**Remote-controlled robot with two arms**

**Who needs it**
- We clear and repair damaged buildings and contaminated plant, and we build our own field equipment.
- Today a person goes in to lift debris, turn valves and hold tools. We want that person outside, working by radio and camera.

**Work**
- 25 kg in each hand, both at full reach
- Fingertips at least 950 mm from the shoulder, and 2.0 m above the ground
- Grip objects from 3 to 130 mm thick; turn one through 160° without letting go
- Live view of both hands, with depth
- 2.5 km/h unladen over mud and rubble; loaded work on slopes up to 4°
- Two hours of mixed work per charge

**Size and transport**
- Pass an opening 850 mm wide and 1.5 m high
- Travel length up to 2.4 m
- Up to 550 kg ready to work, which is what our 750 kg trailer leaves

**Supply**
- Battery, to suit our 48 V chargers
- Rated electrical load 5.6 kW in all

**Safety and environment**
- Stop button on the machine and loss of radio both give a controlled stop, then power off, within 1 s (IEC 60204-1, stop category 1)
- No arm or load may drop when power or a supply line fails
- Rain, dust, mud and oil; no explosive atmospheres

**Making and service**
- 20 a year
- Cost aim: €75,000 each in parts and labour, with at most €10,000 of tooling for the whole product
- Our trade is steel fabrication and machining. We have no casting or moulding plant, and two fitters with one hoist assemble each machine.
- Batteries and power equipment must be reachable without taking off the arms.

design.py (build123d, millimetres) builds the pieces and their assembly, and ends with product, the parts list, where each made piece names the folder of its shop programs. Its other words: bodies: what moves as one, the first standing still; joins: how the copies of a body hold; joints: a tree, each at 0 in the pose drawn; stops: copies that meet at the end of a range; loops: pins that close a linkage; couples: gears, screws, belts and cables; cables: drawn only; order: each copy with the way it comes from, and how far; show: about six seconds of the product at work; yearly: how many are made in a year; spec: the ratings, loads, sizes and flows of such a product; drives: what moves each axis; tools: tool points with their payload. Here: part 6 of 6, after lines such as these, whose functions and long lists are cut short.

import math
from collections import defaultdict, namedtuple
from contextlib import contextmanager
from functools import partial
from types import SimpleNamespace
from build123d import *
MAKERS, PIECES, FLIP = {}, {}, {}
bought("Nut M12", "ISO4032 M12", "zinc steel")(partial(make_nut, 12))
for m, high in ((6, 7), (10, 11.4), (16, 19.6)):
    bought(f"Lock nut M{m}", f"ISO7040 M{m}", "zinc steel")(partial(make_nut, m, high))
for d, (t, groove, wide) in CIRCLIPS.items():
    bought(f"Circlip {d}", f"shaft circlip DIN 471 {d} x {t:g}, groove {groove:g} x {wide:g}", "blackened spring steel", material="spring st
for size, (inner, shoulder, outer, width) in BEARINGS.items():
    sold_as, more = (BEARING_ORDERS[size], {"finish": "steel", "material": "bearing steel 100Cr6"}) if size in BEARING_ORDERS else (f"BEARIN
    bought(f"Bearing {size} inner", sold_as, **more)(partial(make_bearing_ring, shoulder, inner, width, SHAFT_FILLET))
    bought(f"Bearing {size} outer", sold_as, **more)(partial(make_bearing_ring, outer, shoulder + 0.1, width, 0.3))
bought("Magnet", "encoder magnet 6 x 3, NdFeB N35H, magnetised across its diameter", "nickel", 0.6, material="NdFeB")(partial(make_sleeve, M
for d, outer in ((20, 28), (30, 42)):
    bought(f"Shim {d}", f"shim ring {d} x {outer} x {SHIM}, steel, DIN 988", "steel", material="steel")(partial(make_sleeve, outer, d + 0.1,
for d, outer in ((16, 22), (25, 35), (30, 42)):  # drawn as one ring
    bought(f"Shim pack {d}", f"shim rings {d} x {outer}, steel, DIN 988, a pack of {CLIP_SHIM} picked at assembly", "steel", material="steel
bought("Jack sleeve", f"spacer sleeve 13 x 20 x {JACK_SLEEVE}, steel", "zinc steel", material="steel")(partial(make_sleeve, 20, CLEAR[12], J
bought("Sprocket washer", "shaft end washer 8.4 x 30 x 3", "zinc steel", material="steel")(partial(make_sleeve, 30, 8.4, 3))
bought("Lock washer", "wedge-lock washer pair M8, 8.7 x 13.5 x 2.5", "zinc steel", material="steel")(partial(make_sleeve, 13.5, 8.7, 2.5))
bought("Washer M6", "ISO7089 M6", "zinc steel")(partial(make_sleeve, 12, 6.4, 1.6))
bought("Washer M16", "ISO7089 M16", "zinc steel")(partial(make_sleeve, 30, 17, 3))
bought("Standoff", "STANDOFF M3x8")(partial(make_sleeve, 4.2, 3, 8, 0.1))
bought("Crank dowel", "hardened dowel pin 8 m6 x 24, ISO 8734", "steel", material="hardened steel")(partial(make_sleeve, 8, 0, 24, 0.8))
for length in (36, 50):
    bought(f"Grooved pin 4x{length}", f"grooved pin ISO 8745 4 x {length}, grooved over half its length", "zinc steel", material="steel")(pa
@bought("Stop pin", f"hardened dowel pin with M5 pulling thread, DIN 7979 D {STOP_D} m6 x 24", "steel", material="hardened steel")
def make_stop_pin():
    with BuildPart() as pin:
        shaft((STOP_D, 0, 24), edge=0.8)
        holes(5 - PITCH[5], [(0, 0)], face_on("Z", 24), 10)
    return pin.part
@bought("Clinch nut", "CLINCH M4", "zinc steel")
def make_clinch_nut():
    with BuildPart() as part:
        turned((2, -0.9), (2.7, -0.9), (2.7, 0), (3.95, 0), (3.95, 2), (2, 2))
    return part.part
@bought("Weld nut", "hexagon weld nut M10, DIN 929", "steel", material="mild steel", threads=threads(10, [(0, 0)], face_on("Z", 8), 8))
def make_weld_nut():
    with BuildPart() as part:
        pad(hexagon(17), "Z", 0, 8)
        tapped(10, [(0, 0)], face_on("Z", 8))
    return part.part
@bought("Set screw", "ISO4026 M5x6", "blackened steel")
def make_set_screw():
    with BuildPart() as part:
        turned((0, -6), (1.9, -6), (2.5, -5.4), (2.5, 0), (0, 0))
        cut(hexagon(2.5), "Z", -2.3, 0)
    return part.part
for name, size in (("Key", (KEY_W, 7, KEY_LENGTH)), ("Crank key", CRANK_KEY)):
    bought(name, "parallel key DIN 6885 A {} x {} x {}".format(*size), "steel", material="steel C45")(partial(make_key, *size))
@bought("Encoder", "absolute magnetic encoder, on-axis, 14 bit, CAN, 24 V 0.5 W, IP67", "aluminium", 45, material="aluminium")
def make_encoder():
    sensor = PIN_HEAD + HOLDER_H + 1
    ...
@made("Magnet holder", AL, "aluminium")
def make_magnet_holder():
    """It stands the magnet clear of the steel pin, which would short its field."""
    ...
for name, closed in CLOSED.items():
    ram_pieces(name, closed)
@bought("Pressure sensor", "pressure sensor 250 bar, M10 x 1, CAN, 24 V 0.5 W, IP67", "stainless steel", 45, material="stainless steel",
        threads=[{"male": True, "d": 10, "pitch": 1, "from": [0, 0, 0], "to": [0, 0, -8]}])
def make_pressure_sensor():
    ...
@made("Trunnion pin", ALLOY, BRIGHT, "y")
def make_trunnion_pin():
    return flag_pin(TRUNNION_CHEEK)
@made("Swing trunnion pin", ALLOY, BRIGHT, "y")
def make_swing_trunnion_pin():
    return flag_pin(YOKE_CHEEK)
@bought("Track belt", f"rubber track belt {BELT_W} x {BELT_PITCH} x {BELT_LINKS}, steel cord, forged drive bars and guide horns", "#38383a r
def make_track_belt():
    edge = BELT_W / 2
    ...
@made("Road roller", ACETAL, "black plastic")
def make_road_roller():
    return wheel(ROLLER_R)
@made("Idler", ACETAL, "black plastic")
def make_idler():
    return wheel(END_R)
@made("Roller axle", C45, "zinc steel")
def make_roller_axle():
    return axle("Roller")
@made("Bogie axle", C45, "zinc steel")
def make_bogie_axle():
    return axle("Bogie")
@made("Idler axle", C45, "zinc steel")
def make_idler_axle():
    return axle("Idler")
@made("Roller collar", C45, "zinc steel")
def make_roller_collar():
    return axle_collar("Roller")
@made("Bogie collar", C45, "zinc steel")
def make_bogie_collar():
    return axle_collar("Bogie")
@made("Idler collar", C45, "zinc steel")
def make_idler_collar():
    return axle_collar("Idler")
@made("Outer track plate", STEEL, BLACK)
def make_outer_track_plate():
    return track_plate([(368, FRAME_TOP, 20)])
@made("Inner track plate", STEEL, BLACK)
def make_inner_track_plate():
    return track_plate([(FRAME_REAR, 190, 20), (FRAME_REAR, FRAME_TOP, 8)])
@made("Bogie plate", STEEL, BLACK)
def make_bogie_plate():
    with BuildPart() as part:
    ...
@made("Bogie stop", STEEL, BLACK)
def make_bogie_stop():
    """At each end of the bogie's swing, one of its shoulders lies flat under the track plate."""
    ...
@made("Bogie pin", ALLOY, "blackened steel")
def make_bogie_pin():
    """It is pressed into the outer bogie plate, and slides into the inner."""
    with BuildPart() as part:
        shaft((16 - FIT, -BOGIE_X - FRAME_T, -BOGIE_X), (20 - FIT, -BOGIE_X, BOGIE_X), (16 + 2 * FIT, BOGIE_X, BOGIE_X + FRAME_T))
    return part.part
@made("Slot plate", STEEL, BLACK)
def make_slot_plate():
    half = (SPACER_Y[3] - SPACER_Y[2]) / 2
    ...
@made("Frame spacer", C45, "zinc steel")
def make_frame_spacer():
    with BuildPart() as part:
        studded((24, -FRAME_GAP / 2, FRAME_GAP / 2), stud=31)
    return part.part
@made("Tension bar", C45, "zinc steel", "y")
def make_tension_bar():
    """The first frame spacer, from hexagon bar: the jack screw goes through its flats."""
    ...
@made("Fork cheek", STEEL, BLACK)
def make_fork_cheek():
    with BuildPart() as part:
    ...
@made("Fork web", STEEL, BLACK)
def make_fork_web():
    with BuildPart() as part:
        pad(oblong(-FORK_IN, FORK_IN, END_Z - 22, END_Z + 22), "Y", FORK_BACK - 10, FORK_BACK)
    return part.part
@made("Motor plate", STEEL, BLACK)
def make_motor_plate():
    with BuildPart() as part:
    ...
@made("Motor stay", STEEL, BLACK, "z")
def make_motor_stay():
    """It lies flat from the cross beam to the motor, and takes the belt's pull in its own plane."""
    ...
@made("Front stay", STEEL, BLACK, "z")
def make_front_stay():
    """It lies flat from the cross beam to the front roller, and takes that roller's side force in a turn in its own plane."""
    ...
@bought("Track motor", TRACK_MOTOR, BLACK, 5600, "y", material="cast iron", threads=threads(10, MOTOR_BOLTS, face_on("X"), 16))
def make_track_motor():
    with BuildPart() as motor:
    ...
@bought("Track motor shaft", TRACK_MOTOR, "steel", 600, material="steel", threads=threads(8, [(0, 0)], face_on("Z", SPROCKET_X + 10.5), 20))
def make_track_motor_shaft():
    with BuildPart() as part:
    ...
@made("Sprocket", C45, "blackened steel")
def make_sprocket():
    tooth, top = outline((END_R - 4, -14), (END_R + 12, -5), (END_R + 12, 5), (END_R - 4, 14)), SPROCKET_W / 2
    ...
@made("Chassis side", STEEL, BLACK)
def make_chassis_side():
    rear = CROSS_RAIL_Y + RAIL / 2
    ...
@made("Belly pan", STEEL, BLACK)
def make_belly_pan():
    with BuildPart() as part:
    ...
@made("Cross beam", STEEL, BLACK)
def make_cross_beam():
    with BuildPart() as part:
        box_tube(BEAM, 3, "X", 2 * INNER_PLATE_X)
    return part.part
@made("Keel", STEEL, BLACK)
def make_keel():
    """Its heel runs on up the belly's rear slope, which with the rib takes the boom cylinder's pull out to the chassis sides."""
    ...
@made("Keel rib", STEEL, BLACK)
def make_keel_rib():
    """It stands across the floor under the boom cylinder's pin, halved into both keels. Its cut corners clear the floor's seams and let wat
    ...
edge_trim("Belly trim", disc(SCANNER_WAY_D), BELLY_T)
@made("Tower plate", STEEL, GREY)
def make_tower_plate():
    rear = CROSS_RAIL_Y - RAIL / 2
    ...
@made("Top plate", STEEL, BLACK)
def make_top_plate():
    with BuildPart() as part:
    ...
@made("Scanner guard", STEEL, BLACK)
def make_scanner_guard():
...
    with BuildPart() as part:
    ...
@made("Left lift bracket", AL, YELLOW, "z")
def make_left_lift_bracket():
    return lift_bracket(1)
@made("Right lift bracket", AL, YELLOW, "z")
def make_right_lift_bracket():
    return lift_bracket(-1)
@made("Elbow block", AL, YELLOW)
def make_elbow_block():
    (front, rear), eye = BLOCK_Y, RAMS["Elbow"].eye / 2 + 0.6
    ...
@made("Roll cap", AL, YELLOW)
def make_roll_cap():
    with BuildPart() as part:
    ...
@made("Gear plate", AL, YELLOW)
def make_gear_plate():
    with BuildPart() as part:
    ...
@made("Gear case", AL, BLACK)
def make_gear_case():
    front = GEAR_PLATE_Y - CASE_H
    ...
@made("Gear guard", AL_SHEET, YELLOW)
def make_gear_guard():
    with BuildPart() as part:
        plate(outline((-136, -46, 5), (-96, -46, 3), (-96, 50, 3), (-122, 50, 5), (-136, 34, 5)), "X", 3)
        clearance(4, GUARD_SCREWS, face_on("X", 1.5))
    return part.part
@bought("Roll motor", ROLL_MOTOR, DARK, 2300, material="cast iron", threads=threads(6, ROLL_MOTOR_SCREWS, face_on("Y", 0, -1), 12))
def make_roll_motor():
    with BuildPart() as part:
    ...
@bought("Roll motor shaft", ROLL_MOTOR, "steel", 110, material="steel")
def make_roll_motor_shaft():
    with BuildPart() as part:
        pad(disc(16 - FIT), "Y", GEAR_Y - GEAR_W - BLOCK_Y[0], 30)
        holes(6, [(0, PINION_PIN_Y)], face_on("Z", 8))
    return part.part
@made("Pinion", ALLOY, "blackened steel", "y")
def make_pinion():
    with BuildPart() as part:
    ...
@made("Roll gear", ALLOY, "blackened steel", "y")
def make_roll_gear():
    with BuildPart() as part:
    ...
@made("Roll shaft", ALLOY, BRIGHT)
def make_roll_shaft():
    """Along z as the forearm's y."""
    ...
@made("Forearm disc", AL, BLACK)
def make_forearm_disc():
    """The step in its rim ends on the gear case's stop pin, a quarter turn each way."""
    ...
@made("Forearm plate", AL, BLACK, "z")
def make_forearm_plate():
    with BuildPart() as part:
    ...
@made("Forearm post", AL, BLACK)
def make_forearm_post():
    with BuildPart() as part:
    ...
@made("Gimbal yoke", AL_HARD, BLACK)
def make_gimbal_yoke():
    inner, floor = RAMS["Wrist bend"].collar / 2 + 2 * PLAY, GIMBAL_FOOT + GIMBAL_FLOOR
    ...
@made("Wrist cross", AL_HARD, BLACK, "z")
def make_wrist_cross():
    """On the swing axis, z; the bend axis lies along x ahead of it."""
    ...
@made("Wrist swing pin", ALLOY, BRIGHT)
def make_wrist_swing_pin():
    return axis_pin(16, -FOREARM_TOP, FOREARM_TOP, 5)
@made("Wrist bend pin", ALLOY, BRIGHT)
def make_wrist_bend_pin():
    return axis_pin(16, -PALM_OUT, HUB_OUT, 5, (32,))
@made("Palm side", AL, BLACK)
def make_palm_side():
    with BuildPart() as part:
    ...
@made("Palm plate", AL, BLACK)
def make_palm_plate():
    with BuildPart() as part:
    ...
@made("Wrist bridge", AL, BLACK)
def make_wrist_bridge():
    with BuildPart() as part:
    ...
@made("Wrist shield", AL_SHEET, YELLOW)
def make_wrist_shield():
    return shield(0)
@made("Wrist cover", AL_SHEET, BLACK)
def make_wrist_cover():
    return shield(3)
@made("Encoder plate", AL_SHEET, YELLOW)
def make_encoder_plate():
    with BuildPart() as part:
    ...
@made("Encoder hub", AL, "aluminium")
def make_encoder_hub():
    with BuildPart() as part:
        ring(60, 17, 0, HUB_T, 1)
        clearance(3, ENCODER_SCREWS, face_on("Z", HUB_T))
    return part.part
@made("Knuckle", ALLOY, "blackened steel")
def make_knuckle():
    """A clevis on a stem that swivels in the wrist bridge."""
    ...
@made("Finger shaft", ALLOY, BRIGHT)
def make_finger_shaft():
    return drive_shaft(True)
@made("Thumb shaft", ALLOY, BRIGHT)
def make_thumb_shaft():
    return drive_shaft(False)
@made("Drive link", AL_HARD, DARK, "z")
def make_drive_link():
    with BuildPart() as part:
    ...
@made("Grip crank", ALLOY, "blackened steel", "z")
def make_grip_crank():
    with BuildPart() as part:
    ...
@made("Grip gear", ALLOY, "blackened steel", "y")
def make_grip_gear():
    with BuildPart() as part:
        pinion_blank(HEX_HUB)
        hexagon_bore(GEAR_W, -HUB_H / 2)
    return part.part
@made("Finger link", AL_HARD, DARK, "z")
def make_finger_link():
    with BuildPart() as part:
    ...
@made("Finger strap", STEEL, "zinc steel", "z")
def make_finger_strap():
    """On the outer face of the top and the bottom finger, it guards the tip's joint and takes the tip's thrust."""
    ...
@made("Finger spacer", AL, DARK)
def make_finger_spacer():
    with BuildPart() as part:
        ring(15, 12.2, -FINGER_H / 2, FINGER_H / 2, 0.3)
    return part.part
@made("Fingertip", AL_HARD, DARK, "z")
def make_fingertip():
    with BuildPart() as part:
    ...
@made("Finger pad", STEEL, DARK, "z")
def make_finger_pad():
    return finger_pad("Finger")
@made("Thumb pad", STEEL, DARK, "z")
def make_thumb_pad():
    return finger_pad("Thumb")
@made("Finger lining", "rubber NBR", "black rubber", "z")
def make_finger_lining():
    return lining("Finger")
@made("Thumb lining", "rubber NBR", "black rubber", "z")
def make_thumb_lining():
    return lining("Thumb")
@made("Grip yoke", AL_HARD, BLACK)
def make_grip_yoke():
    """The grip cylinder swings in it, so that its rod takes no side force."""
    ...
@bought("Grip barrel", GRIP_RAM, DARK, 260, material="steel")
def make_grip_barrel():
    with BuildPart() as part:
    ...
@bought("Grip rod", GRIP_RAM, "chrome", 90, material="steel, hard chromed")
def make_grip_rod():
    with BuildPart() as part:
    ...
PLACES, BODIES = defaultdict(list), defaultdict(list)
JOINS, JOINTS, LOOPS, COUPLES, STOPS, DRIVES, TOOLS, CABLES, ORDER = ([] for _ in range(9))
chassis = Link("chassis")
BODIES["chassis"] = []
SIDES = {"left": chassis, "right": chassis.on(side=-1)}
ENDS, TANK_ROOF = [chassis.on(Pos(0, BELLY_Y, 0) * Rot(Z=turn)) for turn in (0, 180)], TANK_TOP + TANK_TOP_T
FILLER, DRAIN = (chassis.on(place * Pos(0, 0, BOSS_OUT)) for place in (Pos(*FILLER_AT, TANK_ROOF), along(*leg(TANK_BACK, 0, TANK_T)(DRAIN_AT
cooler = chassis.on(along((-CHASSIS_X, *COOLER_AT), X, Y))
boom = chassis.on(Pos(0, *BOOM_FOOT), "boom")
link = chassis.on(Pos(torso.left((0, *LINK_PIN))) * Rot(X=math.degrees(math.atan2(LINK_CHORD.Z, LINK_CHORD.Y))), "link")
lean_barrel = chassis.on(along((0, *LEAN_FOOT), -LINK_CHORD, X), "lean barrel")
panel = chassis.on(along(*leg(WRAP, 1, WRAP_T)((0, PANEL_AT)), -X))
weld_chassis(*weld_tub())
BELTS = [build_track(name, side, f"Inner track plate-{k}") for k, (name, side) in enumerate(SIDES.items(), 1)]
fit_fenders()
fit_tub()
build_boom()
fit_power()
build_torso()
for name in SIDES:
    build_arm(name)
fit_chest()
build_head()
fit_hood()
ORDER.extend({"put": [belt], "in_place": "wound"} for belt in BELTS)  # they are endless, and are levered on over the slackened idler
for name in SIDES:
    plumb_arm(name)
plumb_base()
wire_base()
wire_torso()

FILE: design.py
def copies(name):
    piece = MAKERS[name]()
    return [place * piece for place in PLACES[name]]


if __name__ == "__main__":
    assembly = Compound(children=[
        *copies("Belly pan"),  # Belly pan
        *copies("Chassis side"),  # Chassis side
        *copies("Cross beam"),  # Cross beam
        *copies("Keel rib"),  # Keel rib
        *copies("Keel"),  # Keel
        *copies("Weld stud"),  # Weld stud
        *copies("Nose knob"),  # Nose knob
        *copies("Top plate"),  # Top plate
        *copies("Bumper"),  # Bumper
        *copies("Scanner shelf"),  # Scanner shelf
        *copies("Scanner guard"),  # Scanner guard
        *copies("Cross rail"),  # Cross rail
        *copies("Lashing eye"),  # Lashing eye
        *copies("Tower plate"),  # Tower plate
        *copies("Front stay"),  # Front stay
        *copies("Motor stay"),  # Motor stay
        *copies("Inner track plate"),  # Inner track plate
        *copies("Fender rail"),  # Fender rail
        *copies("Fender strut"),  # Fender strut
        *copies("Fender carrier"),  # Fender carrier
        *copies("Deck stub"),  # Deck stub
        *copies("Deck rail"),  # Deck rail
        *copies("Rail cap"),  # Rail cap
        *copies("Deck brace"),  # Deck brace
        *copies("Deck plate"),  # Deck plate
        *copies("Tank front"),  # Tank front
        *copies("Tank back"),  # Tank back
        *copies("Tank side"),  # Tank side
        *copies("Tank bracket"),  # Tank bracket
        *copies("Level boss"),  # Level boss
        *copies("Tank baffle"),  # Tank baffle
        *copies("Tank top"),  # Tank top
        *copies("Tank boss"),  # Tank boss
        *copies("Suction tube"),  # Suction tube
        *copies("Return tube"),  # Return tube
        *copies("Dump tube"),  # Dump tube
        *copies("Motor plate"),  # Motor plate
        *copies("Track motor"),  # Track motor
        *copies("Track motor shaft"),  # Track motor shaft
        *copies("Hex bolt M10x25"),  # Hex bolt M10x25
        *copies("Hex bolt M10x35"),  # Hex bolt M10x35
        *copies("Lock nut M10"),  # Lock nut M10
        *copies("Key"),  # Key
        *copies("Sprocket"),  # Sprocket
        *copies("Sprocket washer"),  # Sprocket washer
        *copies("Lock washer"),  # Lock washer
        *copies("Hex bolt M8x20"),  # Hex bolt M8x20
        *copies("Tension bar"),  # Tension bar
        *copies("Jack sleeve"),  # Jack sleeve
        *copies("Nut M12"),  # Nut M12
        *copies("Hex bolt M12x130"),  # Hex bolt M12x130
        *copies("Frame spacer"),  # Frame spacer
        *copies("Lock nut M16"),  # Lock nut M16
        *copies("Fork web"),  # Fork web
        *copies("Fork cheek"),  # Fork cheek
        *copies("Weld nut"),  # Weld nut
        *copies("Idler"),  # Idler
        *copies("Idler axle"),  # Idler axle
        *copies("Bearing 6204 outer"),  # Bearing 6204 outer
        *copies("Bearing 6204 inner"),  # Bearing 6204 inner
        *copies("Idler collar"),  # Idler collar
        *copies("Bush 20x11.5"),  # Bush 20x11.5
        *copies("Bogie plate"),  # Bogie plate
        *copies("Bogie stop"),  # Bogie stop
        *copies("Road roller"),  # Road roller
        *copies("Roller axle"),  # Roller axle
        *copies("Roller collar"),  # Roller collar
        *copies("Bogie axle"),  # Bogie axle
        *copies("Bogie collar"),  # Bogie collar
        *copies("Outer track plate"),  # Outer track plate
        *copies("Bogie pin"),  # Bogie pin
        *copies("Slot plate"),  # Slot plate
        *copies("Hex bolt M10x20"),  # Hex bolt M10x20
        *copies("Track belt"),  # Track belt
        *copies("Base valve bank"),  # Base valve bank
        *copies("Cap screw M6x12"),  # Cap screw M6x12
        *copies("Test point"),  # Test point
        *copies("Release knob"),  # Release knob
        *copies("Belly trim"),  # Belly trim
        *copies("Laser scanner"),  # Laser scanner
        *copies("Button screw M5x12"),  # Button screw M5x12
        *copies("Nose cover"),  # Nose cover
        *copies("Button screw M5x8"),  # Button screw M5x8
        *copies("Drive camera"),  # Drive camera
        *copies("Fender"),  # Fender
        *copies("Button screw M4x8"),  # Button screw M4x8
        *copies("Oil cooler"),  # Oil cooler
        *copies("Cap screw M5x12"),  # Cap screw M5x12
        *copies("Accumulator"),  # Accumulator
        *copies("Washer M6"),  # Washer M6
        *copies("Lock nut M6"),  # Lock nut M6
        *copies("Boom barrel"),  # Boom barrel
        *copies("Boom rod"),  # Boom rod
        *copies("Boom cylinder pin"),  # Boom cylinder pin
        *copies("Shim pack 25"),  # Shim pack 25
        *copies("Circlip 25"),  # Circlip 25
        *copies("Link block"),  # Link block
        *copies("Link stay"),  # Link stay
        *copies("Link plate"),  # Link plate
        *copies("Link boss"),  # Link boss
        *copies("Bush 20x16.5"),  # Bush 20x16.5
        *copies("Lean barrel"),  # Lean barrel
        *copies("Lean rod"),  # Lean rod
        *copies("Foot tube"),  # Foot tube
        *copies("Boom tail"),  # Boom tail
        *copies("Boom top"),  # Boom top
        *copies("Boom floor"),  # Boom floor
        *copies("Boom cheek"),  # Boom cheek
        *copies("Nose boss"),  # Nose boss
        *copies("Bush 30x26"),  # Bush 30x26
        *copies("Shim 30"),  # Shim 30
        *copies("Foot pin"),  # Foot pin
        *copies("Shim pack 30"),  # Shim pack 30
        *copies("Circlip 30"),  # Circlip 30
        *copies("Strainer"),  # Strainer
        *copies("Return elbow"),  # Return elbow
        *copies("Dump elbow"),  # Dump elbow
        *copies("Tank gasket"),  # Tank gasket
        *copies("Power pack"),  # Power pack
        *copies("Suction coupling"),  # Suction coupling
        *copies("Sealing ring"),  # Sealing ring
        *copies("Filler cap"),  # Filler cap
        *copies("Drain plug"),  # Drain plug
        *copies("Level ring"),  # Level ring
        *copies("Button screw M5x10"),  # Button screw M5x10
        *copies("Battery"),  # Battery
        *copies("Shelf"),  # Shelf
        *copies("Shelf trim"),  # Shelf trim
        *copies("Standoff"),  # Standoff
        *copies("Valve driver"),  # Valve driver
        *copies("Cap screw M3x6"),  # Cap screw M3x6
        *copies("Inverter"),  # Inverter
        *copies("Cap screw M4x10"),  # Cap screw M4x10
        *copies("Contactor"),  # Contactor
        *copies("Converter"),  # Converter
        *copies("Computer"),  # Computer
        *copies("Safety relay"),  # Safety relay
        *copies("Overload controller"),  # Overload controller
        *copies("Waist plate"),  # Waist plate
        *copies("Waist lug"),  # Waist lug
        *copies("Waist ear"),  # Waist ear
        *copies("Cylinder foot"),  # Cylinder foot
        *copies("Neck shelf"),  # Neck shelf
        *copies("Neck plate"),  # Neck plate
        *copies("Button screw M4x5"),  # Button screw M4x5
        *copies("Cap screw M6x25"),  # Cap screw M6x25
        *copies("Torso rib"),  # Torso rib
        *copies("Encoder"),  # Encoder
        *copies("Cap screw M3x12"),  # Cap screw M3x12
        *copies("Cap screw M6x30"),  # Cap screw M6x30
        *copies("Pitch barrel"),  # Pitch barrel
        *copies("Pitch rod"),  # Pitch rod
        *copies("Torso side"),  # Torso side
        *copies("Bush 40x16"),  # Bush 40x16
        *copies("Shoulder shaft"),  # Shoulder shaft
        *copies("Magnet holder"),  # Magnet holder
        *copies("Magnet"),  # Magnet
        *copies("Crank key"),  # Crank key
        *copies("Left shoulder crank"),  # Left shoulder crank
        *copies("Crank pin"),  # Crank pin
        *copies("Circlip 16"),  # Circlip 16
        *copies("Pressure sensor"),  # Pressure sensor
        *copies("Circlip 35"),  # Circlip 35
        *copies("Right shoulder crank"),  # Right shoulder crank
        *copies("Dowel 6x20"),  # Dowel 6x20
        *copies("Pitch cylinder pin"),  # Pitch cylinder pin
        *copies("Shim pack 16"),  # Shim pack 16
        *copies("Cap screw M8x30"),  # Cap screw M8x30
        *copies("Back plate"),  # Back plate
        *copies("Back trim"),  # Back trim
        *copies("Cap screw M6x20"),  # Cap screw M6x20
        *copies("Waist pin"),  # Waist pin
        *copies("Shim 20"),  # Shim 20
        *copies("Link pin"),  # Link pin
        *copies("Washer M16"),  # Washer M16
        *copies("Pack web"),  # Pack web
        *copies("Valve stack"),  # Valve stack
        *copies("Pack cover"),  # Pack cover
        *copies("Box gasket"),  # Box gasket
        *copies("Driver box"),  # Driver box
        *copies("Tapping screw 13"),  # Tapping screw 13
        *copies("Cable entry"),  # Cable entry
        *copies("Button screw M4x12"),  # Button screw M4x12
        *copies("Pack lid"),  # Pack lid
        *copies("Beacon"),  # Beacon
        *copies("Cap screw M4x12"),  # Cap screw M4x12
        *copies("Cap screw M4x14"),  # Cap screw M4x14
        *copies("Network switch"),  # Network switch
        *copies("Cap screw M5x20"),  # Cap screw M5x20
        *copies("Shoulder link"),  # Shoulder link
        *copies("Swing lever"),  # Swing lever
        *copies("Cap screw M8x40"),  # Cap screw M8x40
        *copies("Cap screw M8x70"),  # Cap screw M8x70
        *copies("Swing pin"),  # Swing pin
        *copies("Spring pin 6x40"),  # Spring pin 6x40
        *copies("Lift barrel"),  # Lift barrel
        *copies("Lift rod"),  # Lift rod
        *copies("Lift cylinder pin"),  # Lift cylinder pin
        *copies("Circlip 12"),  # Circlip 12
        *copies("Upper arm"),  # Upper arm
        *copies("Spring pin 10x12"),  # Spring pin 10x12
        *copies("Left lift bracket"),  # Left lift bracket
        *copies("Screw collar"),  # Screw collar
        *copies("Cap screw M5x70"),  # Cap screw M5x70
        *copies("Hose saddle"),  # Hose saddle
        *copies("Lift pin"),  # Lift pin
        *copies("Pin cap"),  # Pin cap
        *copies("Swing barrel"),  # Swing barrel
        *copies("Swing rod"),  # Swing rod
        *copies("Swing trunnion pin"),  # Swing trunnion pin
        *copies("Lever pin"),  # Lever pin
        *copies("Elbow barrel"),  # Elbow barrel
        *copies("Elbow rod"),  # Elbow rod
        *copies("Elbow top pin"),  # Elbow top pin
        *copies("Elbow block"),  # Elbow block
        *copies("Bearing 6007 outer"),  # Bearing 6007 outer
        *copies("Bearing 6007 inner"),  # Bearing 6007 inner
        *copies("Bearing 6205 outer"),  # Bearing 6205 outer
        *copies("Bearing 6205 inner"),  # Bearing 6205 inner
        *copies("Gear plate"),  # Gear plate
        *copies("Roll motor"),  # Roll motor
        *copies("Roll motor shaft"),  # Roll motor shaft
        *copies("Countersunk screw M6x20"),  # Countersunk screw M6x20
        *copies("Countersunk screw M6x16"),  # Countersunk screw M6x16
        *copies("Pinion"),  # Pinion
        *copies("Spring pin 6x30"),  # Spring pin 6x30
        *copies("Gear case"),  # Gear case
        *copies("Gear guard"),  # Gear guard
        *copies("Button screw M4x10"),  # Button screw M4x10
        *copies("Forearm plate"),  # Forearm plate
        *copies("Bush 16x12"),  # Bush 16x12
        *copies("Forearm post"),  # Forearm post
        *copies("Button screw M6x25"),  # Button screw M6x25
        *copies("Forearm disc"),  # Forearm disc
        *copies("Roll gear"),  # Roll gear
        *copies("Roll shaft"),  # Roll shaft
        *copies("Cap screw M6x65"),  # Cap screw M6x65
        *copies("Stop pin"),  # Stop pin
        *copies("Roll cap"),  # Roll cap
        *copies("Cap screw M5x16"),  # Cap screw M5x16
        *copies("Cap screw M3x10"),  # Cap screw M3x10
        *copies("Wrist cross"),  # Wrist cross
        *copies("Wrist swing pin"),  # Wrist swing pin
        *copies("Spring pin 5x40"),  # Spring pin 5x40
        *copies("Wrist swing barrel"),  # Wrist swing barrel
        *copies("Wrist swing rod"),  # Wrist swing rod
        *copies("Trunnion pin"),  # Trunnion pin
        *copies("Cross arm pin"),  # Cross arm pin
        *copies("Gimbal yoke"),  # Gimbal yoke
        *copies("Gimbal pin"),  # Gimbal pin
        *copies("Circlip 20"),  # Circlip 20
        *copies("Wrist bend barrel"),  # Wrist bend barrel
        *copies("Wrist bend rod"),  # Wrist bend rod
        *copies("Palm plate"),  # Palm plate
        *copies("Bush 12x12"),  # Bush 12x12
        *copies("Palm side"),  # Palm side
        *copies("Dowel 5x20"),  # Dowel 5x20
        *copies("Finger shaft"),  # Finger shaft
        *copies("Grip gear"),  # Grip gear
        *copies("Set screw"),  # Set screw
        *copies("Grip crank"),  # Grip crank
        *copies("Drive link"),  # Drive link
        *copies("Plain bush 8x15"),  # Plain bush 8x15
        *copies("Thumb shaft"),  # Thumb shaft
        *copies("Grip barrel"),  # Grip barrel
        *copies("Grip rod"),  # Grip rod
        *copies("Grip yoke"),  # Grip yoke
        *copies("Dowel 8x20"),  # Dowel 8x20
        *copies("Cap screw M5x30"),  # Cap screw M5x30
        *copies("Crank dowel"),  # Crank dowel
        *copies("Finger pin"),  # Finger pin
        *copies("Finger link"),  # Finger link
        *copies("Plain bush 12x20"),  # Plain bush 12x20
        *copies("Finger spacer"),  # Finger spacer
        *copies("Wrist bridge"),  # Wrist bridge
        *copies("Bush 20x21.5"),  # Bush 20x21.5
        *copies("Knuckle"),  # Knuckle
        *copies("Knuckle pin"),  # Knuckle pin
        *copies("Countersunk screw M5x25"),  # Countersunk screw M5x25
        *copies("Fingertip"),  # Fingertip
        *copies("Thumb pad"),  # Thumb pad
        *copies("Thumb lining"),  # Thumb lining
        *copies("Countersunk screw M4x12"),  # Countersunk screw M4x12
        *copies("Dowel 8x50"),  # Dowel 8x50
        *copies("Finger pad"),  # Finger pad
        *copies("Finger lining"),  # Finger lining
        *copies("Dowel 8x60"),  # Dowel 8x60
        *copies("Finger strap"),  # Finger strap
        *copies("Wrist shield"),  # Wrist shield
        *copies("Wrist cover"),  # Wrist cover
        *copies("Encoder plate"),  # Encoder plate
        *copies("Button screw M4x20"),  # Button screw M4x20
        *copies("Encoder hub"),  # Encoder hub
        *copies("Wrist bend pin"),  # Wrist bend pin
        *copies("Cap screw M3x16"),  # Cap screw M3x16
        *copies("Elbow pin"),  # Elbow pin
        *copies("Elbow rod pin"),  # Elbow rod pin
        *copies("Right lift bracket"),  # Right lift bracket
        *copies("Right elbow barrel"),  # Right elbow barrel
        *copies("Chest plate"),  # Chest plate
        *copies("Badge plate"),  # Badge plate
        *copies("Cap screw M4x6"),  # Cap screw M4x6
        *copies("Neck cap"),  # Neck cap
        *copies("Countersunk screw M5x16"),  # Countersunk screw M5x16
        *copies("Pan servo"),  # Pan servo
        *copies("Pan servo flange"),  # Pan servo flange
        *copies("Head yoke"),  # Head yoke
        *copies("Bush 8x9.5"),  # Bush 8x9.5
        *copies("Head frame"),  # Head frame
        *copies("Dowel 8x26"),  # Dowel 8x26
        *copies("Tilt servo"),  # Tilt servo
        *copies("Tilt servo rod"),  # Tilt servo rod
        *copies("Grooved pin 4x36"),  # Grooved pin 4x36
        *copies("Grooved pin 4x50"),  # Grooved pin 4x50
        *copies("Head shell"),  # Head shell
        *copies("Face plate"),  # Face plate
        *copies("Stereo camera"),  # Stereo camera
        *copies("Camera eye"),  # Camera eye
        *copies("Thermal camera"),  # Thermal camera
        *copies("Tapping screw 9.5"),  # Tapping screw 9.5
        *copies("Hood wrap"),  # Hood wrap
        *copies("Hood sill"),  # Hood sill
        *copies("Hood lug"),  # Hood lug
        *copies("Rail post"),  # Rail post
        *copies("Cap screw M6x16"),  # Cap screw M6x16
        *copies("Grab rail"),  # Grab rail
        *copies("Rail plug"),  # Rail plug
        *copies("Clinch nut"),  # Clinch nut
        *copies("Tail frame"),  # Tail frame
        *copies("Left hood side"),  # Left hood side
        *copies("Right hood side"),  # Right hood side
        *copies("Cap screw M6x14"),  # Cap screw M6x14
        *copies("Button screw M6x8"),  # Button screw M6x8
        *copies("Stop panel"),  # Stop panel
        *copies("Stop button"),  # Stop button
        *copies("Stop button nut"),  # Stop button nut
        *copies("Stop button terminals"),  # Stop button terminals
        *copies("Key switch"),  # Key switch
        *copies("Key switch nut"),  # Key switch nut
        *copies("Key switch terminals"),  # Key switch terminals
        *copies("Charge socket"),  # Charge socket
        *copies("Charge socket nut"),  # Charge socket nut
        *copies("Charge socket terminals"),  # Charge socket terminals
    ])


def both(**axes):
    return {f"{name} {joint.replace('_', ' ')}": value for name in SIDES for joint, value in axes.items()}


def show(*moves):
    pose = {entry["joint"]: 0 for entry in DRIVES}
    return [{"move": (pose := pose | move), "seconds": seconds} for move, seconds in moves]


product = {
    "name": "Genbot tracked dual-arm robot",
    "yearly": 20,
    "pieces": {name: piece for name, piece in PIECES.items() if name in PLACES},
    "bodies": dict(BODIES),
    "joins": JOINS,
    "joints": JOINTS,
    "loops": LOOPS,
    "couples": COUPLES,
    "stops": STOPS,
    "drives": DRIVES,
    "tools": TOOLS,
    "cables": CABLES,
    "order": ORDER,
    "show": show(
        (both(track=360) | {"neck pan": -35}, 1.2),
        (both(grip=38, elbow=30, shoulder_pitch=25, shoulder_swing=15) | {"torso lean": 18, "neck pan": 0, "head tilt": 25}, 1.3),
        (both(grip=8, wrist_bend=-15), 0.7),
        (both(elbow=15, shoulder_swing=0) | {"boom": 34, "torso lean": 0, "head tilt": 5}, 1.6),
        (both(shoulder_pitch=55, elbow=50, shoulder_lift=25, forearm_roll=70, wrist_swing=20, wrist_bend=10) | {"neck pan": 30}, 1.5),
    ),
    "spec": {"grams": 400000, "volts": 48, "watts": 5600},
}
